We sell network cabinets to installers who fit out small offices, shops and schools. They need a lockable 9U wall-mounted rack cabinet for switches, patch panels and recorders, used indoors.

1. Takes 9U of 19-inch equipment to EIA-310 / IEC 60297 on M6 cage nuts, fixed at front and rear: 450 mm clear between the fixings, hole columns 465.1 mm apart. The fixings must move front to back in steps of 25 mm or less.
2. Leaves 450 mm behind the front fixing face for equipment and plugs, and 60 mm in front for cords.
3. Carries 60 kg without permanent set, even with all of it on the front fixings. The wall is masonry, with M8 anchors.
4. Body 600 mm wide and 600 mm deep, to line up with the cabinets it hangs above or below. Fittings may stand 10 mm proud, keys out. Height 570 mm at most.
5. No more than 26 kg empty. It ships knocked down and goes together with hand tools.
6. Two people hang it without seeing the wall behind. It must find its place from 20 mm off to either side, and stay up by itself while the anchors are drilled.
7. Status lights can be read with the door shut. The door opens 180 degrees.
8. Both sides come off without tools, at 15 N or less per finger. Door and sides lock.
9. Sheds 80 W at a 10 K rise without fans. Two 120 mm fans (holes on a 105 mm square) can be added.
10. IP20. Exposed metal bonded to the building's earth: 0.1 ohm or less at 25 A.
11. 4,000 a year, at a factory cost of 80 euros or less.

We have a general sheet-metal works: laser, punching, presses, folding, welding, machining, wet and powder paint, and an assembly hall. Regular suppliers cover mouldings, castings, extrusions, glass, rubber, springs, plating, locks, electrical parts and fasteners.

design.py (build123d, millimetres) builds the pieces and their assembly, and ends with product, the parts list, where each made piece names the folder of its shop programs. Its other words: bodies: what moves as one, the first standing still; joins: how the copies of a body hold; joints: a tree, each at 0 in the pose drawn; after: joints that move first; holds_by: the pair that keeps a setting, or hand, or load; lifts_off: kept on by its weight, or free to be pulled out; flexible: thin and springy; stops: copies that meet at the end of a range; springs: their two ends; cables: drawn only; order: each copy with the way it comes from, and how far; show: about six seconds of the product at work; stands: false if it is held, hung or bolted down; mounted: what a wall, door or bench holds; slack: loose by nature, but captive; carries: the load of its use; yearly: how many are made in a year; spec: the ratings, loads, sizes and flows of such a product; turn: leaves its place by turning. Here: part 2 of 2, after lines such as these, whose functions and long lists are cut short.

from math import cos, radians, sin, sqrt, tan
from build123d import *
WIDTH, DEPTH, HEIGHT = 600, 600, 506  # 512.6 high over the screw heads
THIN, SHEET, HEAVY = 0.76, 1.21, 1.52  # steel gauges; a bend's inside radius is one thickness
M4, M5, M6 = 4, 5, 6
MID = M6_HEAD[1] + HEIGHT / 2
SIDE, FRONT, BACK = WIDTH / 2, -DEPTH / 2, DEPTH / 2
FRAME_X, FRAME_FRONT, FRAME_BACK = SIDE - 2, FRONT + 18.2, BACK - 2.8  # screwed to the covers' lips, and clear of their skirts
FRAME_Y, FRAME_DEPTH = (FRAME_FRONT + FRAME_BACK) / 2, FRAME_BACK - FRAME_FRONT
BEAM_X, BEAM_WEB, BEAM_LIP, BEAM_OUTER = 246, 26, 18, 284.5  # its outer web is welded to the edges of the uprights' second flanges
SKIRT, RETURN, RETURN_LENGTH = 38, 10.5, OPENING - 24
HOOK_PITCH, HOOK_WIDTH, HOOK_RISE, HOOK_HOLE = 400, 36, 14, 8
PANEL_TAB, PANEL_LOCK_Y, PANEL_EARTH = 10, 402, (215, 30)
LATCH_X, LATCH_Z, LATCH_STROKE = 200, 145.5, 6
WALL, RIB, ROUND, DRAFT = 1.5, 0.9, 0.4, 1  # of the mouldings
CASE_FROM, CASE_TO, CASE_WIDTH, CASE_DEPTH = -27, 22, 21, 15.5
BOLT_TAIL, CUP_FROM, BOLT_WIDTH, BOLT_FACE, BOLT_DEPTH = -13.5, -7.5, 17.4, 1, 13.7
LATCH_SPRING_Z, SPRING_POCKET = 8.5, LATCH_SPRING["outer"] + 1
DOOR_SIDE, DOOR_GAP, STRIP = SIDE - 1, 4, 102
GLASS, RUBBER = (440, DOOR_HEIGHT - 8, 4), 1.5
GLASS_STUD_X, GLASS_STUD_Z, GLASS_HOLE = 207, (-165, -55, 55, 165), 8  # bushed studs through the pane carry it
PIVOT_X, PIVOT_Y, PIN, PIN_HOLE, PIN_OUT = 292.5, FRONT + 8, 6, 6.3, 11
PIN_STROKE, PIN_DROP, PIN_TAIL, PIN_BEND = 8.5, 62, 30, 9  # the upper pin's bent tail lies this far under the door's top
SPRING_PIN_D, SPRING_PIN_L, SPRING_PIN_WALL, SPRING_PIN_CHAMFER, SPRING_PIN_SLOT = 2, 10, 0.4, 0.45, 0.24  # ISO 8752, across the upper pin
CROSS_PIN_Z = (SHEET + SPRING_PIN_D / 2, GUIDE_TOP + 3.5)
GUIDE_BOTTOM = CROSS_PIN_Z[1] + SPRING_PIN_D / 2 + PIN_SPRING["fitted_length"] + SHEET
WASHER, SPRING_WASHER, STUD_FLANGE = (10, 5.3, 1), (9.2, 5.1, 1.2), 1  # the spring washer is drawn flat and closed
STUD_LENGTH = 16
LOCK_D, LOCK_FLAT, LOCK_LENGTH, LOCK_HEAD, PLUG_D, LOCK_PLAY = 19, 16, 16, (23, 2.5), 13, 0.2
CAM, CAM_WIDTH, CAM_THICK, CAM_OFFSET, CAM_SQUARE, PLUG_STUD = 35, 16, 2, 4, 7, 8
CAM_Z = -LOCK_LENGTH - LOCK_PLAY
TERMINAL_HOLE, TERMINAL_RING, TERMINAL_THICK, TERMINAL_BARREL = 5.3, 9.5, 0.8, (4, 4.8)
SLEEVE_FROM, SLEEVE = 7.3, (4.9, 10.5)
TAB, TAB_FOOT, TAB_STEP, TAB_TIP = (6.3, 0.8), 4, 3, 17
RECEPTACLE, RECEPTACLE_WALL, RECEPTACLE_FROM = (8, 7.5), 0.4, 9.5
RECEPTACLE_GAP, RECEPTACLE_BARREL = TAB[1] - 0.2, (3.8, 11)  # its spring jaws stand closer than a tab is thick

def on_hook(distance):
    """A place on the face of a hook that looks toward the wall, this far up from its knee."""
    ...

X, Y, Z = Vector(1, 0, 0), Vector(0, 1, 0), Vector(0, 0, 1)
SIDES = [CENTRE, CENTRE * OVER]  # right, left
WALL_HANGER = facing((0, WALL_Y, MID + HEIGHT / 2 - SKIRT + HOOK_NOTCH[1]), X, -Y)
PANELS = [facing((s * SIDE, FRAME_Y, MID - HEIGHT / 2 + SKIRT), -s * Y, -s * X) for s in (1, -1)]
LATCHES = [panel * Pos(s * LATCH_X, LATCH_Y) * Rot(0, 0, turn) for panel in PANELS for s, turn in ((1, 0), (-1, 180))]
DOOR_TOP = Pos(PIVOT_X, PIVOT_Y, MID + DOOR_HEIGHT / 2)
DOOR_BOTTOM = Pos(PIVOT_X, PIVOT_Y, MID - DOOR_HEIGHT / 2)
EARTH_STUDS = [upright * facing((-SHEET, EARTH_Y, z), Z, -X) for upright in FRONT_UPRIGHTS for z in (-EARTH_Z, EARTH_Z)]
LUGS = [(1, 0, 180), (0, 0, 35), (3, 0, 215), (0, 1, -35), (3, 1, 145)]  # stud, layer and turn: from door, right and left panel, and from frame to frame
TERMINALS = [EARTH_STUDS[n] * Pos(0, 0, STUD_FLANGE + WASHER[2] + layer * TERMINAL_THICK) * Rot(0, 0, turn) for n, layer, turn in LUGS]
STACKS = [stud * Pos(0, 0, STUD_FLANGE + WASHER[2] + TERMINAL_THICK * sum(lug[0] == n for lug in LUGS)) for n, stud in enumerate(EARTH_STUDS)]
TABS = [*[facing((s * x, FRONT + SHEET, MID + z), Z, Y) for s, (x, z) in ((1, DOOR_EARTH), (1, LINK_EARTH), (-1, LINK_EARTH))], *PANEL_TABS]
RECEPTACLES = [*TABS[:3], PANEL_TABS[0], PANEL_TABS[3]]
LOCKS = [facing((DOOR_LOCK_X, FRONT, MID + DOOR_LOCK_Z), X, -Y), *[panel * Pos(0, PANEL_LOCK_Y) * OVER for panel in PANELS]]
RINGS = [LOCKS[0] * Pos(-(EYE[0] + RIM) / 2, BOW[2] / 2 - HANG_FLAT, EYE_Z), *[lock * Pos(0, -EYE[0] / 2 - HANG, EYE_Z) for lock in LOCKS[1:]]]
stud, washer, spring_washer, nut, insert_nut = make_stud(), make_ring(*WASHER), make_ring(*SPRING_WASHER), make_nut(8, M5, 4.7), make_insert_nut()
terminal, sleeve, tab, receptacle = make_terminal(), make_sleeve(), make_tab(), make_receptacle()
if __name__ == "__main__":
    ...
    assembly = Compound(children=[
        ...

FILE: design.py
        *[place * washer for place in [*[each * Pos(0, 0, STUD_FLANGE) for each in EARTH_STUDS], *STACKS]],  # Earth washer
        *[place * Pos(0, 0, WASHER[2]) * spring_washer for place in STACKS],  # Spring washer
        *[place * Pos(0, 0, WASHER[2] + SPRING_WASHER[2]) * nut for place in STACKS],  # Earth nut
        *[place * tab for place in TABS],  # Earth tab
        *[place * receptacle for place in RECEPTACLES],  # Earth receptacle
    ])


def named(piece, *numbers):
    return [f"{piece}-{n}" for n in numbers]


def point(place, *local):
    return list((place * Pos(*local)).position) if local else list(place.position)

def way(place, *local):
    return list(Vector(point(place, *local)) - place.position)


def put(copies, direction=None, travel=40):
    return {"put": copies, "from": list(direction), "travel": travel} if direction else {"put": copies}


def steel(folder, grade="DC01"):
    return {"folder": folder, "material": f"steel {grade}", "finish": "#d7d9d8 paint"}


def toothed_screw(name, d, pitch, length, grams):
    return {"bought": f"{name} M{d} x {length}, button head ISO 7380-2, hex socket, with a toothed flange for earthing, zinc plated", "material": "steel, case-hardened",
            "finish": "zinc steel", "grams": grams, "threads": [{"male": True, "d": d, "pitch": pitch, "from": [0, 0, 0], "to": [0, 0, -length]}]}


LOCK = "wafer cam lock M19, quarter turn, with a cranked cam and two plastic-headed keys"
TERMINAL = "crimp ring terminal M5, blue, 1.5-2.5 mm2"
STUD = {"bought": "weld stud M5 x 16, ISO 13918 PT, steel 4.8, copper plated", "material": "mild steel S235", "finish": "copper plated steel", "grams": 2.12,
        "threads": [{"male": True, "d": M5, "pitch": 0.8, "from": [0, 0, 2], "to": [0, 0, STUD_LENGTH]}]}
LOCK_NAMES, PANEL_NAMES = ["door", "right", "left"], ["right panel", "left panel"]
LATCH_NAMES = ["right front latch", "right rear latch", "left rear latch", "left front latch"]
DOOR_SWING = 202.9  # its strip then meets the upright; it has no stay, and is not to be leant on there
DOOR_TILT, PANEL_TILT, EIGHT = 5, 15, range(1, 9)
RING_ENDS = [place * Pos(SLEEVE_FROM + SLEEVE[1], 0, TERMINAL_BARREL[0] / 2) for place in TERMINALS]
PUSH_ENDS = [place * Pos(RECEPTACLE_FROM + RECEPTACLE[0] + RECEPTACLE_BARREL[1], 0, TAB_STEP + TAB[1] / 2) for place in RECEPTACLES]
LINK_Y, LINK_Z = FRONT + SHEET + RUBBER + GLASS[2] / 2, MID + GLASS[1] / 2 + 1.2


def frame_steps(n):
    # the welded frame is powder coated before its rails are screwed on
    inward, pair = way(SIDES[n - 1], -1, 0, 0), (2 * n - 1, 2 * n)
    return {"group": f"frame {n}", "steps": [
        put([f"Front upright-{n}"]), put(named("Earth stud", *pair), inward), put([f"Rear upright-{n}"], Y), put(named("Wall pad", *pair), Y),
        put(named("Beam", *pair), inward, 60), put(named("Rail", *pair), inward), put(named("Rail screw", *range(4 * n - 3, 4 * n + 1)), inward)]}


def lead(body, start, end, *between, on="cabinet", d=3, finish="#9acd32 plastic"):
    """An earth lead of 2.5 mm2, from a wire end on a body to one on the cabinet, through points (place, direction)."""
    return {"d": d, "finish": finish, "through": [[body, point(start), way(start, 1, 0, 0)], *[[on, list(at), list(to)] for at, to in between], [on, point(end), way(end, -1, 0, 0)]]}


def lock_steps(n):
    out, inward = way(LOCKS[n - 1], 0, 0, 1), way(LOCKS[n - 1], 0, 0, -1)
    return [put([f"Lock barrel-{n}", f"Lock plug-{n}"], out), *[put([f"{piece}-{n}"], inward) for piece in ("Lock nut", "Lock cam", "Cam nut")]]


def key_steps(n):
    return [{"group": f"keys {n}", "steps": [put([f"Key blade-{n}", f"Key head-{n}"]), put([f"Key blade-{n + 3}", f"Key head-{n + 3}"], -Z),
                                            {"put": [f"Key ring-{n}"], "in_place": "opened"}]},
            put([f"@keys {n}"], way(LOCKS[n - 1], 0, 0, 1))]


def latch_steps(n):
    out = way(LATCHES[n - 1], 0, 0, -1)
    return [{"group": f"latch {n}", "steps": [put([f"Latch case-{n}"]), put([f"Latch bolt-{n}"], out), put([f"Latch spring-{n}"], out)]},
            {"put": [f"@latch {n}"], "path": [way(LATCHES[n - 1], -70, 0, 0), way(LATCHES[n - 1], 0, 0, 120), [0, DEPTH, 0]]}, put([f"Latch bezel-{n}"], out)]


def earth_steps(n):
    """A frame's studs: a washer seats the rings, and a second lies between them and the spring washer."""
    inward, pair = way(SIDES[n - 1], -1, 0, 0), (2 * n - 1, 2 * n)
    rings = [put([f"Earth terminal-{k}", f"Earth sleeve-{k}"], inward, 80) for k, lug in enumerate(LUGS, 1) if lug[0] + 1 in pair]
    return [put(named("Earth washer", *pair), inward), *rings, put(named("Earth washer", *[k + len(EARTH_STUDS) for k in pair]), inward),
            put(named("Spring washer", *pair), inward), put(named("Earth nut", *pair), inward)]


def panel_steps(n):
    # the latches come fitted in the panel, and click in as it is tipped home
    panel = PANELS[n - 1]
    return [{"group": f"panel {n}", "steps": [put([f"Side panel-{n}"]), put(named("Earth tab", 2 * n + 2, 2 * n + 3), way(panel, 0, 0, 1)),
                                              put([f"Earth receptacle-{n + 3}"], way(RECEPTACLES[n + 2], 1, 0, 0), 15), *lock_steps(n + 1)]},
            {"put": [f"@panel {n}"], "turn": {"at": point(panel), "axis": way(panel, -1, 0, 0), "angle": PANEL_TILT},
             "path": [way(panel * Rot(-PANEL_TILT, 0, 0), 0, PANEL_TAB + 4, 0), way(panel, 0, 0, -40)]},
            *latch_steps(2 * n - 1), *latch_steps(2 * n)]


product = {
    "name": "9U wall-mounted 19-inch rack cabinet",
    "yearly": 4000,
    "pieces": {
        "Bottom cover": steel("bottom_cover"), "Top cover": steel("top_cover"), "Entry blank": steel("entry_blank"),
        "Front upright": steel("front_upright", "HC340LA"), "Rear upright": steel("rear_upright", "HC340LA"), "Beam": steel("beam", "HC340LA"), "Rail": steel("rail"),
        "Wall pad": {**steel("wall_pad"), "material": "mild steel S235"},
        "Rear panel": steel("rear_panel"), "Wall hanger": steel("wall_hanger"), "Side panel": steel("side_panel"),
        "Lock strip": steel("lock_strip"), "Hinge strip": steel("hinge_strip"), "Pin guide": steel("pin_guide"),
        "Latch bezel": {"folder": "latch_bezel", "material": "ABS", "finish": "#dfe0de plastic"},
        "Latch case": {"folder": "latch_case", "material": "ABS", "finish": "#dfe0de plastic"},
        "Latch bolt": {"folder": "latch_bolt", "material": "acetal (POM)", "finish": "#dfe0de plastic"},
        "Latch spring": {"folder": "latch_spring", "material": "stainless steel 304", "finish": "stainless steel"},
        "Pin spring": {"folder": "pin_spring", "material": "stainless steel 304", "finish": "stainless steel"},
        "Upper pin": {"folder": "upper_pin", "material": "structural steel S355", "finish": "zinc steel"},
        "Lower pin": {"folder": "lower_pin", "material": "free-cutting steel 11SMnPb30", "finish": "zinc steel"},
        "Glazing gasket": {"folder": "glazing_gasket", "material": "rubber EPDM", "finish": "black rubber"},
        "Pane": {"bought": f"toughened glass {GLASS[0]} x {GLASS[1]} x {GLASS[2]}, edges ground, drilled before toughening", "material": "glass", "finish": "clear", "grams": 1820},
        "Lock barrel": {"bought": LOCK, "material": "zinc die-cast", "finish": "chrome", "grams": 17.6,
                        "threads": [{"male": True, "d": LOCK_D, "pitch": 1, "from": [0, 0, 0], "to": [0, 0, -LOCK_LENGTH]}]},
        "Lock nut": {"bought": LOCK, "material": "zinc steel", "finish": "zinc steel", "grams": 3.2,
                     "threads": [{"male": False, "d": LOCK_D, "pitch": 1, "from": [0, 0, 0], "to": [0, 0, 3]}]},
        "Lock plug": {"bought": LOCK, "material": "zinc die-cast", "finish": "chrome", "grams": 15,
                      "threads": [{"male": True, "d": M5, "pitch": 0.8, "from": [0, 0, CAM_Z - CAM_THICK], "to": [0, 0, CAM_Z - PLUG_STUD]}]},
        "Lock cam": {"bought": LOCK, "material": "zinc steel", "finish": "zinc steel", "grams": 10},
        "Cam nut": {"bought": "ISO4032 M5"},
        "Key blade": {"bought": LOCK, "material": "brass, nickel-plated", "finish": "nickel", "grams": 2.3},
        "Key head": {"bought": LOCK, "material": "PP", "finish": "black plastic", "grams": 1.5},
        "Key ring": {"bought": "split key ring 22, inside 18.4, wire 1.8 x 1.3, 5.5 kg", "material": "spring steel, nickel plated", "finish": "nickel", "grams": 2.07},
        **dict.fromkeys(["Cover screw", "Rail screw"], toothed_screw("thread-forming screw DIN 7500", M6, -1, 10, 4.2)),
        **dict.fromkeys(["Lip screw", "Blank screw", "Rear screw", "Hook screw"], toothed_screw("screw", M4, 0.7, 8, 1.5)),
        "Glass stud": STUD, "Glass washer": {"bought": "ISO7089 M5"}, "Glass nut": {"bought": "ISO7040 M5"},
        "Glass bush": {"bought": "flanged plain bush 5 x 7 x 5, flange 11, plastic", "material": "filled pa6 with solid lubricant", "finish": "dark grey plastic", "grams": 0.22},
        "Earth stud": STUD, "Earth washer": {"bought": "ISO7089 M5"}, "Earth nut": {"bought": "ISO4032 M5"},
        "Spring washer": {"bought": "spring lock washer M5, DIN 127 B, 5.1 x 9.2 x 1.2", "material": "spring steel", "finish": "zinc steel", "grams": 0.4},

        "Earth tab": {"bought": "weld tab 6.3 x 0.8, offset, DIN 46244", "material": "steel DC01", "finish": "nickel", "grams": 0.9},
        "Earth receptacle": {"bought": "push-on receptacle 6.3 x 0.8, low-force, with a catch; pulls off at 30 N or less with the catch pressed, 1.5-2.5 mm2", "material": "brass, tinned", "finish": "tin", "grams": 0.8, "flexible": True},
        "Earth terminal": {"bought": TERMINAL, "material": "copper, tinned", "finish": "tin", "grams": 0.76},
        "Earth sleeve": {"bought": TERMINAL, "material": "pvc", "finish": "blue plastic", "grams": 0.09},
        "Thrust washer": {"bought": "NYLON M6"}, "E-clip": {"bought": "DIN6799 4"},
        "Cross pin": {"bought": "slotted spring pin ISO 8752 2 x 10, heavy duty, 2.82 kN", "material": "spring steel", "finish": "oiled spring steel", "grams": 0.146, "flexible": True},
    },

    "bodies": {
        "cabinet": ["Bottom cover-1"],
        "door": ["Lock strip-1", "Hinge strip-1", "Pane-1", "Lower pin-1", "E-clip-1", "Pin spring-1", "Lock barrel-1", "Lock nut-1",
                 *named("Pin guide", 1, 2), *named("Glazing gasket", 1, 2), *named("Earth tab", 1, 2, 3), *named("Earth receptacle", 1, 2, 3),
                 *[f"Glass {part}-{k}" for part in ("stud", "bush", "washer", "nut") for k in EIGHT]],
        "upper pin": ["Upper pin-1", *named("Cross pin", 1, 2)],
        **{name: [f"Side panel-{n}", f"Lock barrel-{n + 1}", f"Lock nut-{n + 1}", *named("Earth tab", 2 * n + 2, 2 * n + 3), f"Earth receptacle-{n + 3}",
                  *[f"Latch {part}-{k}" for part in ("bezel", "case", "spring") for k in (2 * n - 1, 2 * n)]] for n, name in enumerate(PANEL_NAMES, 1)},
        **{name: [f"Latch bolt-{n}"] for n, name in enumerate(LATCH_NAMES, 1)},
        **{f"{name} key": [f"{piece}-{n}" for piece in ("Lock plug", "Lock cam", "Cam nut", "Key blade", "Key head", "Key ring")] for n, name in enumerate(LOCK_NAMES, 1)},
        **{f"{name} spare": [f"Key blade-{n}", f"Key head-{n}"] for n, name in enumerate(LOCK_NAMES, 4)},
    },
    "joins": [
        *[[f"Beam-{k}", f"{end} upright-{(k + 1) // 2}", "weld"] for k in range(1, 5) for end in ("Front", "Rear")],  # MIG fillets, in a jig
        *[[f"Wall pad-{k}", f"Rear upright-{(k + 1) // 2}", "weld"] for k in range(1, 5)],  # tacked at the upright's corner, with the arc on the pad; the anchor clamps it
        *[[f"Glass stud-{k}", "Hinge strip-1" if k <= len(GLASS_STUD_Z) else "Lock strip-1", "weld"] for k in EIGHT],  # stud welds
        *[[f"Earth stud-{k}", f"Front upright-{(k + 1) // 2}", "weld"] for k in range(1, 5)],
        *[[f"Pin guide-{k}", "Hinge strip-1", "weld"] for k in (1, 2)],  # spot welds
        *[[f"Earth tab-{k}", on, "weld"] for k, on in enumerate([*named("Hinge strip", 1, 1), "Lock strip-1", *named("Side panel", 1, 1, 2, 2)], 1)],
        *[[f"Earth receptacle-{k}", f"Earth tab-{TABS.index(place) + 1}", "clamp"] for k, place in enumerate(RECEPTACLES, 1)],
        *[[f"Cross pin-{k}", "Upper pin-1", "press"] for k in (1, 2)],
        *[[f"Latch bezel-{k}", f"Latch case-{k}", "snap"] for k in range(1, 5)],
        *[[f"Key ring-{k}", f"Key head-{k}", "linked"] for k in range(1, 4)],
    ],
    "joints": [
        {"name": "door", "type": "hinge", "on": "cabinet", "moves": "door", "at": point(DOOR_BOTTOM), "axis": list(Z), "range": [0, DOOR_SWING]},
        {"name": "upper pin", "type": "slide", "on": "door", "moves": "upper pin", "at": point(DOOR_TOP), "axis": list(-Z), "range": [0, PIN_STROKE]},
        # a panel has no hinge: it tips on its lower edge, lifts out, and comes free once its earth lead is pulled off
        *[{"name": name, "type": "hinge", "on": "cabinet", "moves": name, "at": point(panel), "axis": way(panel, -1, 0, 0), "range": [0, PANEL_TILT],
           "lifts_off": True, "holds_by": "hand", "after": dict.fromkeys(LATCH_NAMES[2 * n:2 * n + 2], LATCH_STROKE)} for n, (name, panel) in enumerate(zip(PANEL_NAMES, PANELS))],
        *[{"name": name, "type": "slide", "on": PANEL_NAMES[n // 2], "moves": name, "at": point(latch), "axis": way(latch, -1, 0, 0), "range": [0, LATCH_STROKE]}
          for n, (name, latch) in enumerate(zip(LATCH_NAMES, LATCHES))],
        *[{"name": f"{name} lock", "type": "hinge", "on": on, "moves": f"{name} key", "at": point(lock), "axis": way(lock, 0, 0, 1), "range": [0, 90],
           "holds_by": [f"Lock plug-{n}", f"Lock barrel-{n}"]} for n, (name, on, lock) in enumerate(zip(LOCK_NAMES, ["door", *PANEL_NAMES], LOCKS), 1)],
        *[{"name": f"{name} spare", "type": "hinge", "on": f"{name} key", "moves": f"{name} spare", "at": point(ring), "axis": way(ring, 0, 0, 1), "slack": True}
          for name, ring in zip(LOCK_NAMES, RINGS)],
    ],
    "stops": [
        {"joint": "door", "at": 0, "between": ["Lock strip-1", "Bottom cover-1"]},
        {"joint": "door", "at": DOOR_SWING, "between": ["Hinge strip-1", "Front upright-1"]},
        {"joint": "upper pin", "at": 0, "between": ["Cross pin-1", "Hinge strip-1"]},
        {"joint": "upper pin", "at": PIN_STROKE, "between": ["Cross pin-1", "Pin guide-1"]},
        *[{"joint": name, "at": 0, "between": [f"Side panel-{n}", f"Front upright-{n}"]} for n, name in enumerate(PANEL_NAMES, 1)],
        *[{"joint": name, "at": at, "between": [f"Latch bolt-{n}", f"Latch case-{n}"]} for n, name in enumerate(LATCH_NAMES, 1) for at in (0, LATCH_STROKE)],
    ],
    "springs": [
        {"copy": "Pin spring-1", "from": ["door", point(DOOR_TOP, 0, 0, SHEET - GUIDE_BOTTOM)], "to": ["upper pin", point(DOOR_TOP, 0, 0, -CROSS_PIN_Z[1] - SPRING_PIN_D / 2)]},
        *[{"copy": f"Latch spring-{n + 1}", "from": [PANEL_NAMES[n // 2], point(latch, CASE_FROM + WALL, 0, LATCH_SPRING_Z)], "to": [name, point(latch, CUP_FROM, 0, LATCH_SPRING_Z)]}
          for n, (name, latch) in enumerate(zip(LATCH_NAMES, LATCHES))],
    ],
    "cables": [
        lead("door", PUSH_ENDS[0], RING_ENDS[0], ((BEAM_X, FRAME_FRONT + 8, MID + 90), Y), ((BEAM_X + 20, FRAME_FRONT + 35, MID + 40), X + Z)),  # its loop lets the door swing right back
        *[lead(name, PUSH_ENDS[n], RING_ENDS[n - 2], ((s * (BEAM_X + 30), FRAME_Y - 120, SKIRT + 45), -s * X), ((s * (BEAM_X + 25), FRAME_FRONT + 65, SKIRT + 75), -Y))
          for n, name, s in zip((3, 4), PANEL_NAMES, (1, -1))],
        # from frame to frame, behind the bottom cover's lip
        lead("cabinet", *RING_ENDS[3:], ((BEAM_X, FRAME_FRONT + 12, SKIRT + 30), -X - Z), ((BEAM_X - 60, FRAME_FRONT + 10, 7), -X),
             ((60 - BEAM_X, FRAME_FRONT + 10, 7), -X), ((-BEAM_X, FRAME_FRONT + 12, SKIRT + 30), Z - X)),
        # a tinned braid, stuck along the pane's top edge, earths the lock strip and its lock
        lead("door", *PUSH_ENDS[1:3], *[((s * GLASS[0] / 2, LINK_Y, LINK_Z), -X) for s in (1, -1)], on="door", d=2, finish="tin"),
    ],
    "order": [
        put(["Bottom cover-1"]),
        frame_steps(1), put(["@frame 1"], Z, 60), frame_steps(2), put(["@frame 2"], Z, 60), put(named("Cover screw", 1, 2, 3, 4), -Z),
        put(["Top cover-1"], Z, 60), put(named("Cover screw", 5, 6, 7, 8), Z), put(named("Lip screw", 1, 2, 3, 4), -Y),
        *earth_steps(1), *earth_steps(2), put(["Thrust washer-1"], Z),
        {"group": "lock strip", "steps": [put(["Lock strip-1"]), put([*named("Glass stud", 5, 6, 7, 8), "Earth tab-3"], Y), *lock_steps(1), put(["Glazing gasket-2"], Y)]},
        {"group": "door", "steps": [
            put(["Hinge strip-1"]), put([*named("Pin guide", 1, 2), *named("Glass stud", 1, 2, 3, 4), *named("Earth tab", 1, 2)], Y),
            put(["Lower pin-1"], -Z), put(["E-clip-1"], -X, 15), put(["Glazing gasket-1"], Y), put(["Pane-1"], Y), put(["@lock strip"], -Y),
            *[put(named(f"Glass {part}", *EIGHT), Y) for part in ("bush", "washer", "nut")], put(named("Earth receptacle", 1, 2, 3), Z, 12), put(["Pin spring-1"], Y)]},
        {"put": ["@door"], "turn": {"at": point(DOOR_BOTTOM, 0, 0, -DOOR_GAP), "axis": list(X), "angle": DOOR_TILT},
         "path": [way(Rot(DOOR_TILT, 0, 0), 0, 0, PIN_OUT), [0, -60, 0]]},
        # the upper pin and its cross pins come fitted in the door, and the pin is held down to hang it
        {"put": ["Upper pin-1"], "path": [[0, 0, -60], [0, 3, 0], [-40, 0, 0], [0, 40, 0], [-80, 0, 0], [0, DEPTH, 0]]},
        *[{"put": [pin], "path": [[-20, 0, 0], [0, 3, -40], [-25, 0, 0], [0, 40, 0], [-80, 0, 0], [0, DEPTH, 0]]} for pin in named("Cross pin", 1, 2)],
        *panel_steps(1), *panel_steps(2), *key_steps(1), *key_steps(2), *key_steps(3),
        put(["Rear panel-1"], Y), put(named("Rear screw", 1, 2, 3, 4), Y),
        # the hanger travels screwed to the cabinet; on site it goes on the wall first, and the cabinet is lowered onto it
        {"put": ["Wall hanger-1"], "path": [[0, 0, -HOOK_RISE - 2], [0, 30, 0]]},
        *[{"put": [f"Hook screw-{n}"], "path": [way(WALL_HANGER * on_hook(0), 0, 0, 20), [-s * 80, -55, 0], [0, 0, 60]]} for n, s in ((1, 1), (2, -1))],
        put(["Entry blank-1"], -Z), put(named("Blank screw", 1, 2), -Z), put(["Entry blank-2"], Z), put(named("Blank screw", 3, 4), Z),
    ],
    "show": [
        {"move": {"door": 125}, "seconds": 1.5},
        {"move": dict.fromkeys(LATCH_NAMES[2:], LATCH_STROKE), "seconds": 0.4},
        {"move": {"left panel": PANEL_TILT}, "seconds": 0.8},
        {"move": {"left panel": 0}, "seconds": 0.8},
        {"move": dict.fromkeys(LATCH_NAMES[2:], 0), "seconds": 0.3},
        {"move": {"door": 0}, "seconds": 1.5},
        {"move": {"door lock": 90, "door spare": -90, "left lock": 90, "left spare": -90}, "seconds": 0.8},
    ],
    "carries": [{"on": named("Rail", 1, 2, 3, 4), "newtons": 590}],
    "stands": False,
    "mounted": [*named("Wall pad", 1, 2, 3, 4), "Wall hanger-1"],  # the installer's M8 anchors, washers and hanger screws are left out
    "spec": {"size": [None, None, 512], "grams": 23000, "ip": 20, "rated_kg": 60,  # keys, wall pads and hanger stand out of the 600 x 600 body
             "mates": [["Rail-1", "rack 19 posts"], ["Top cover-1", "fan 120 seat"]]},
}
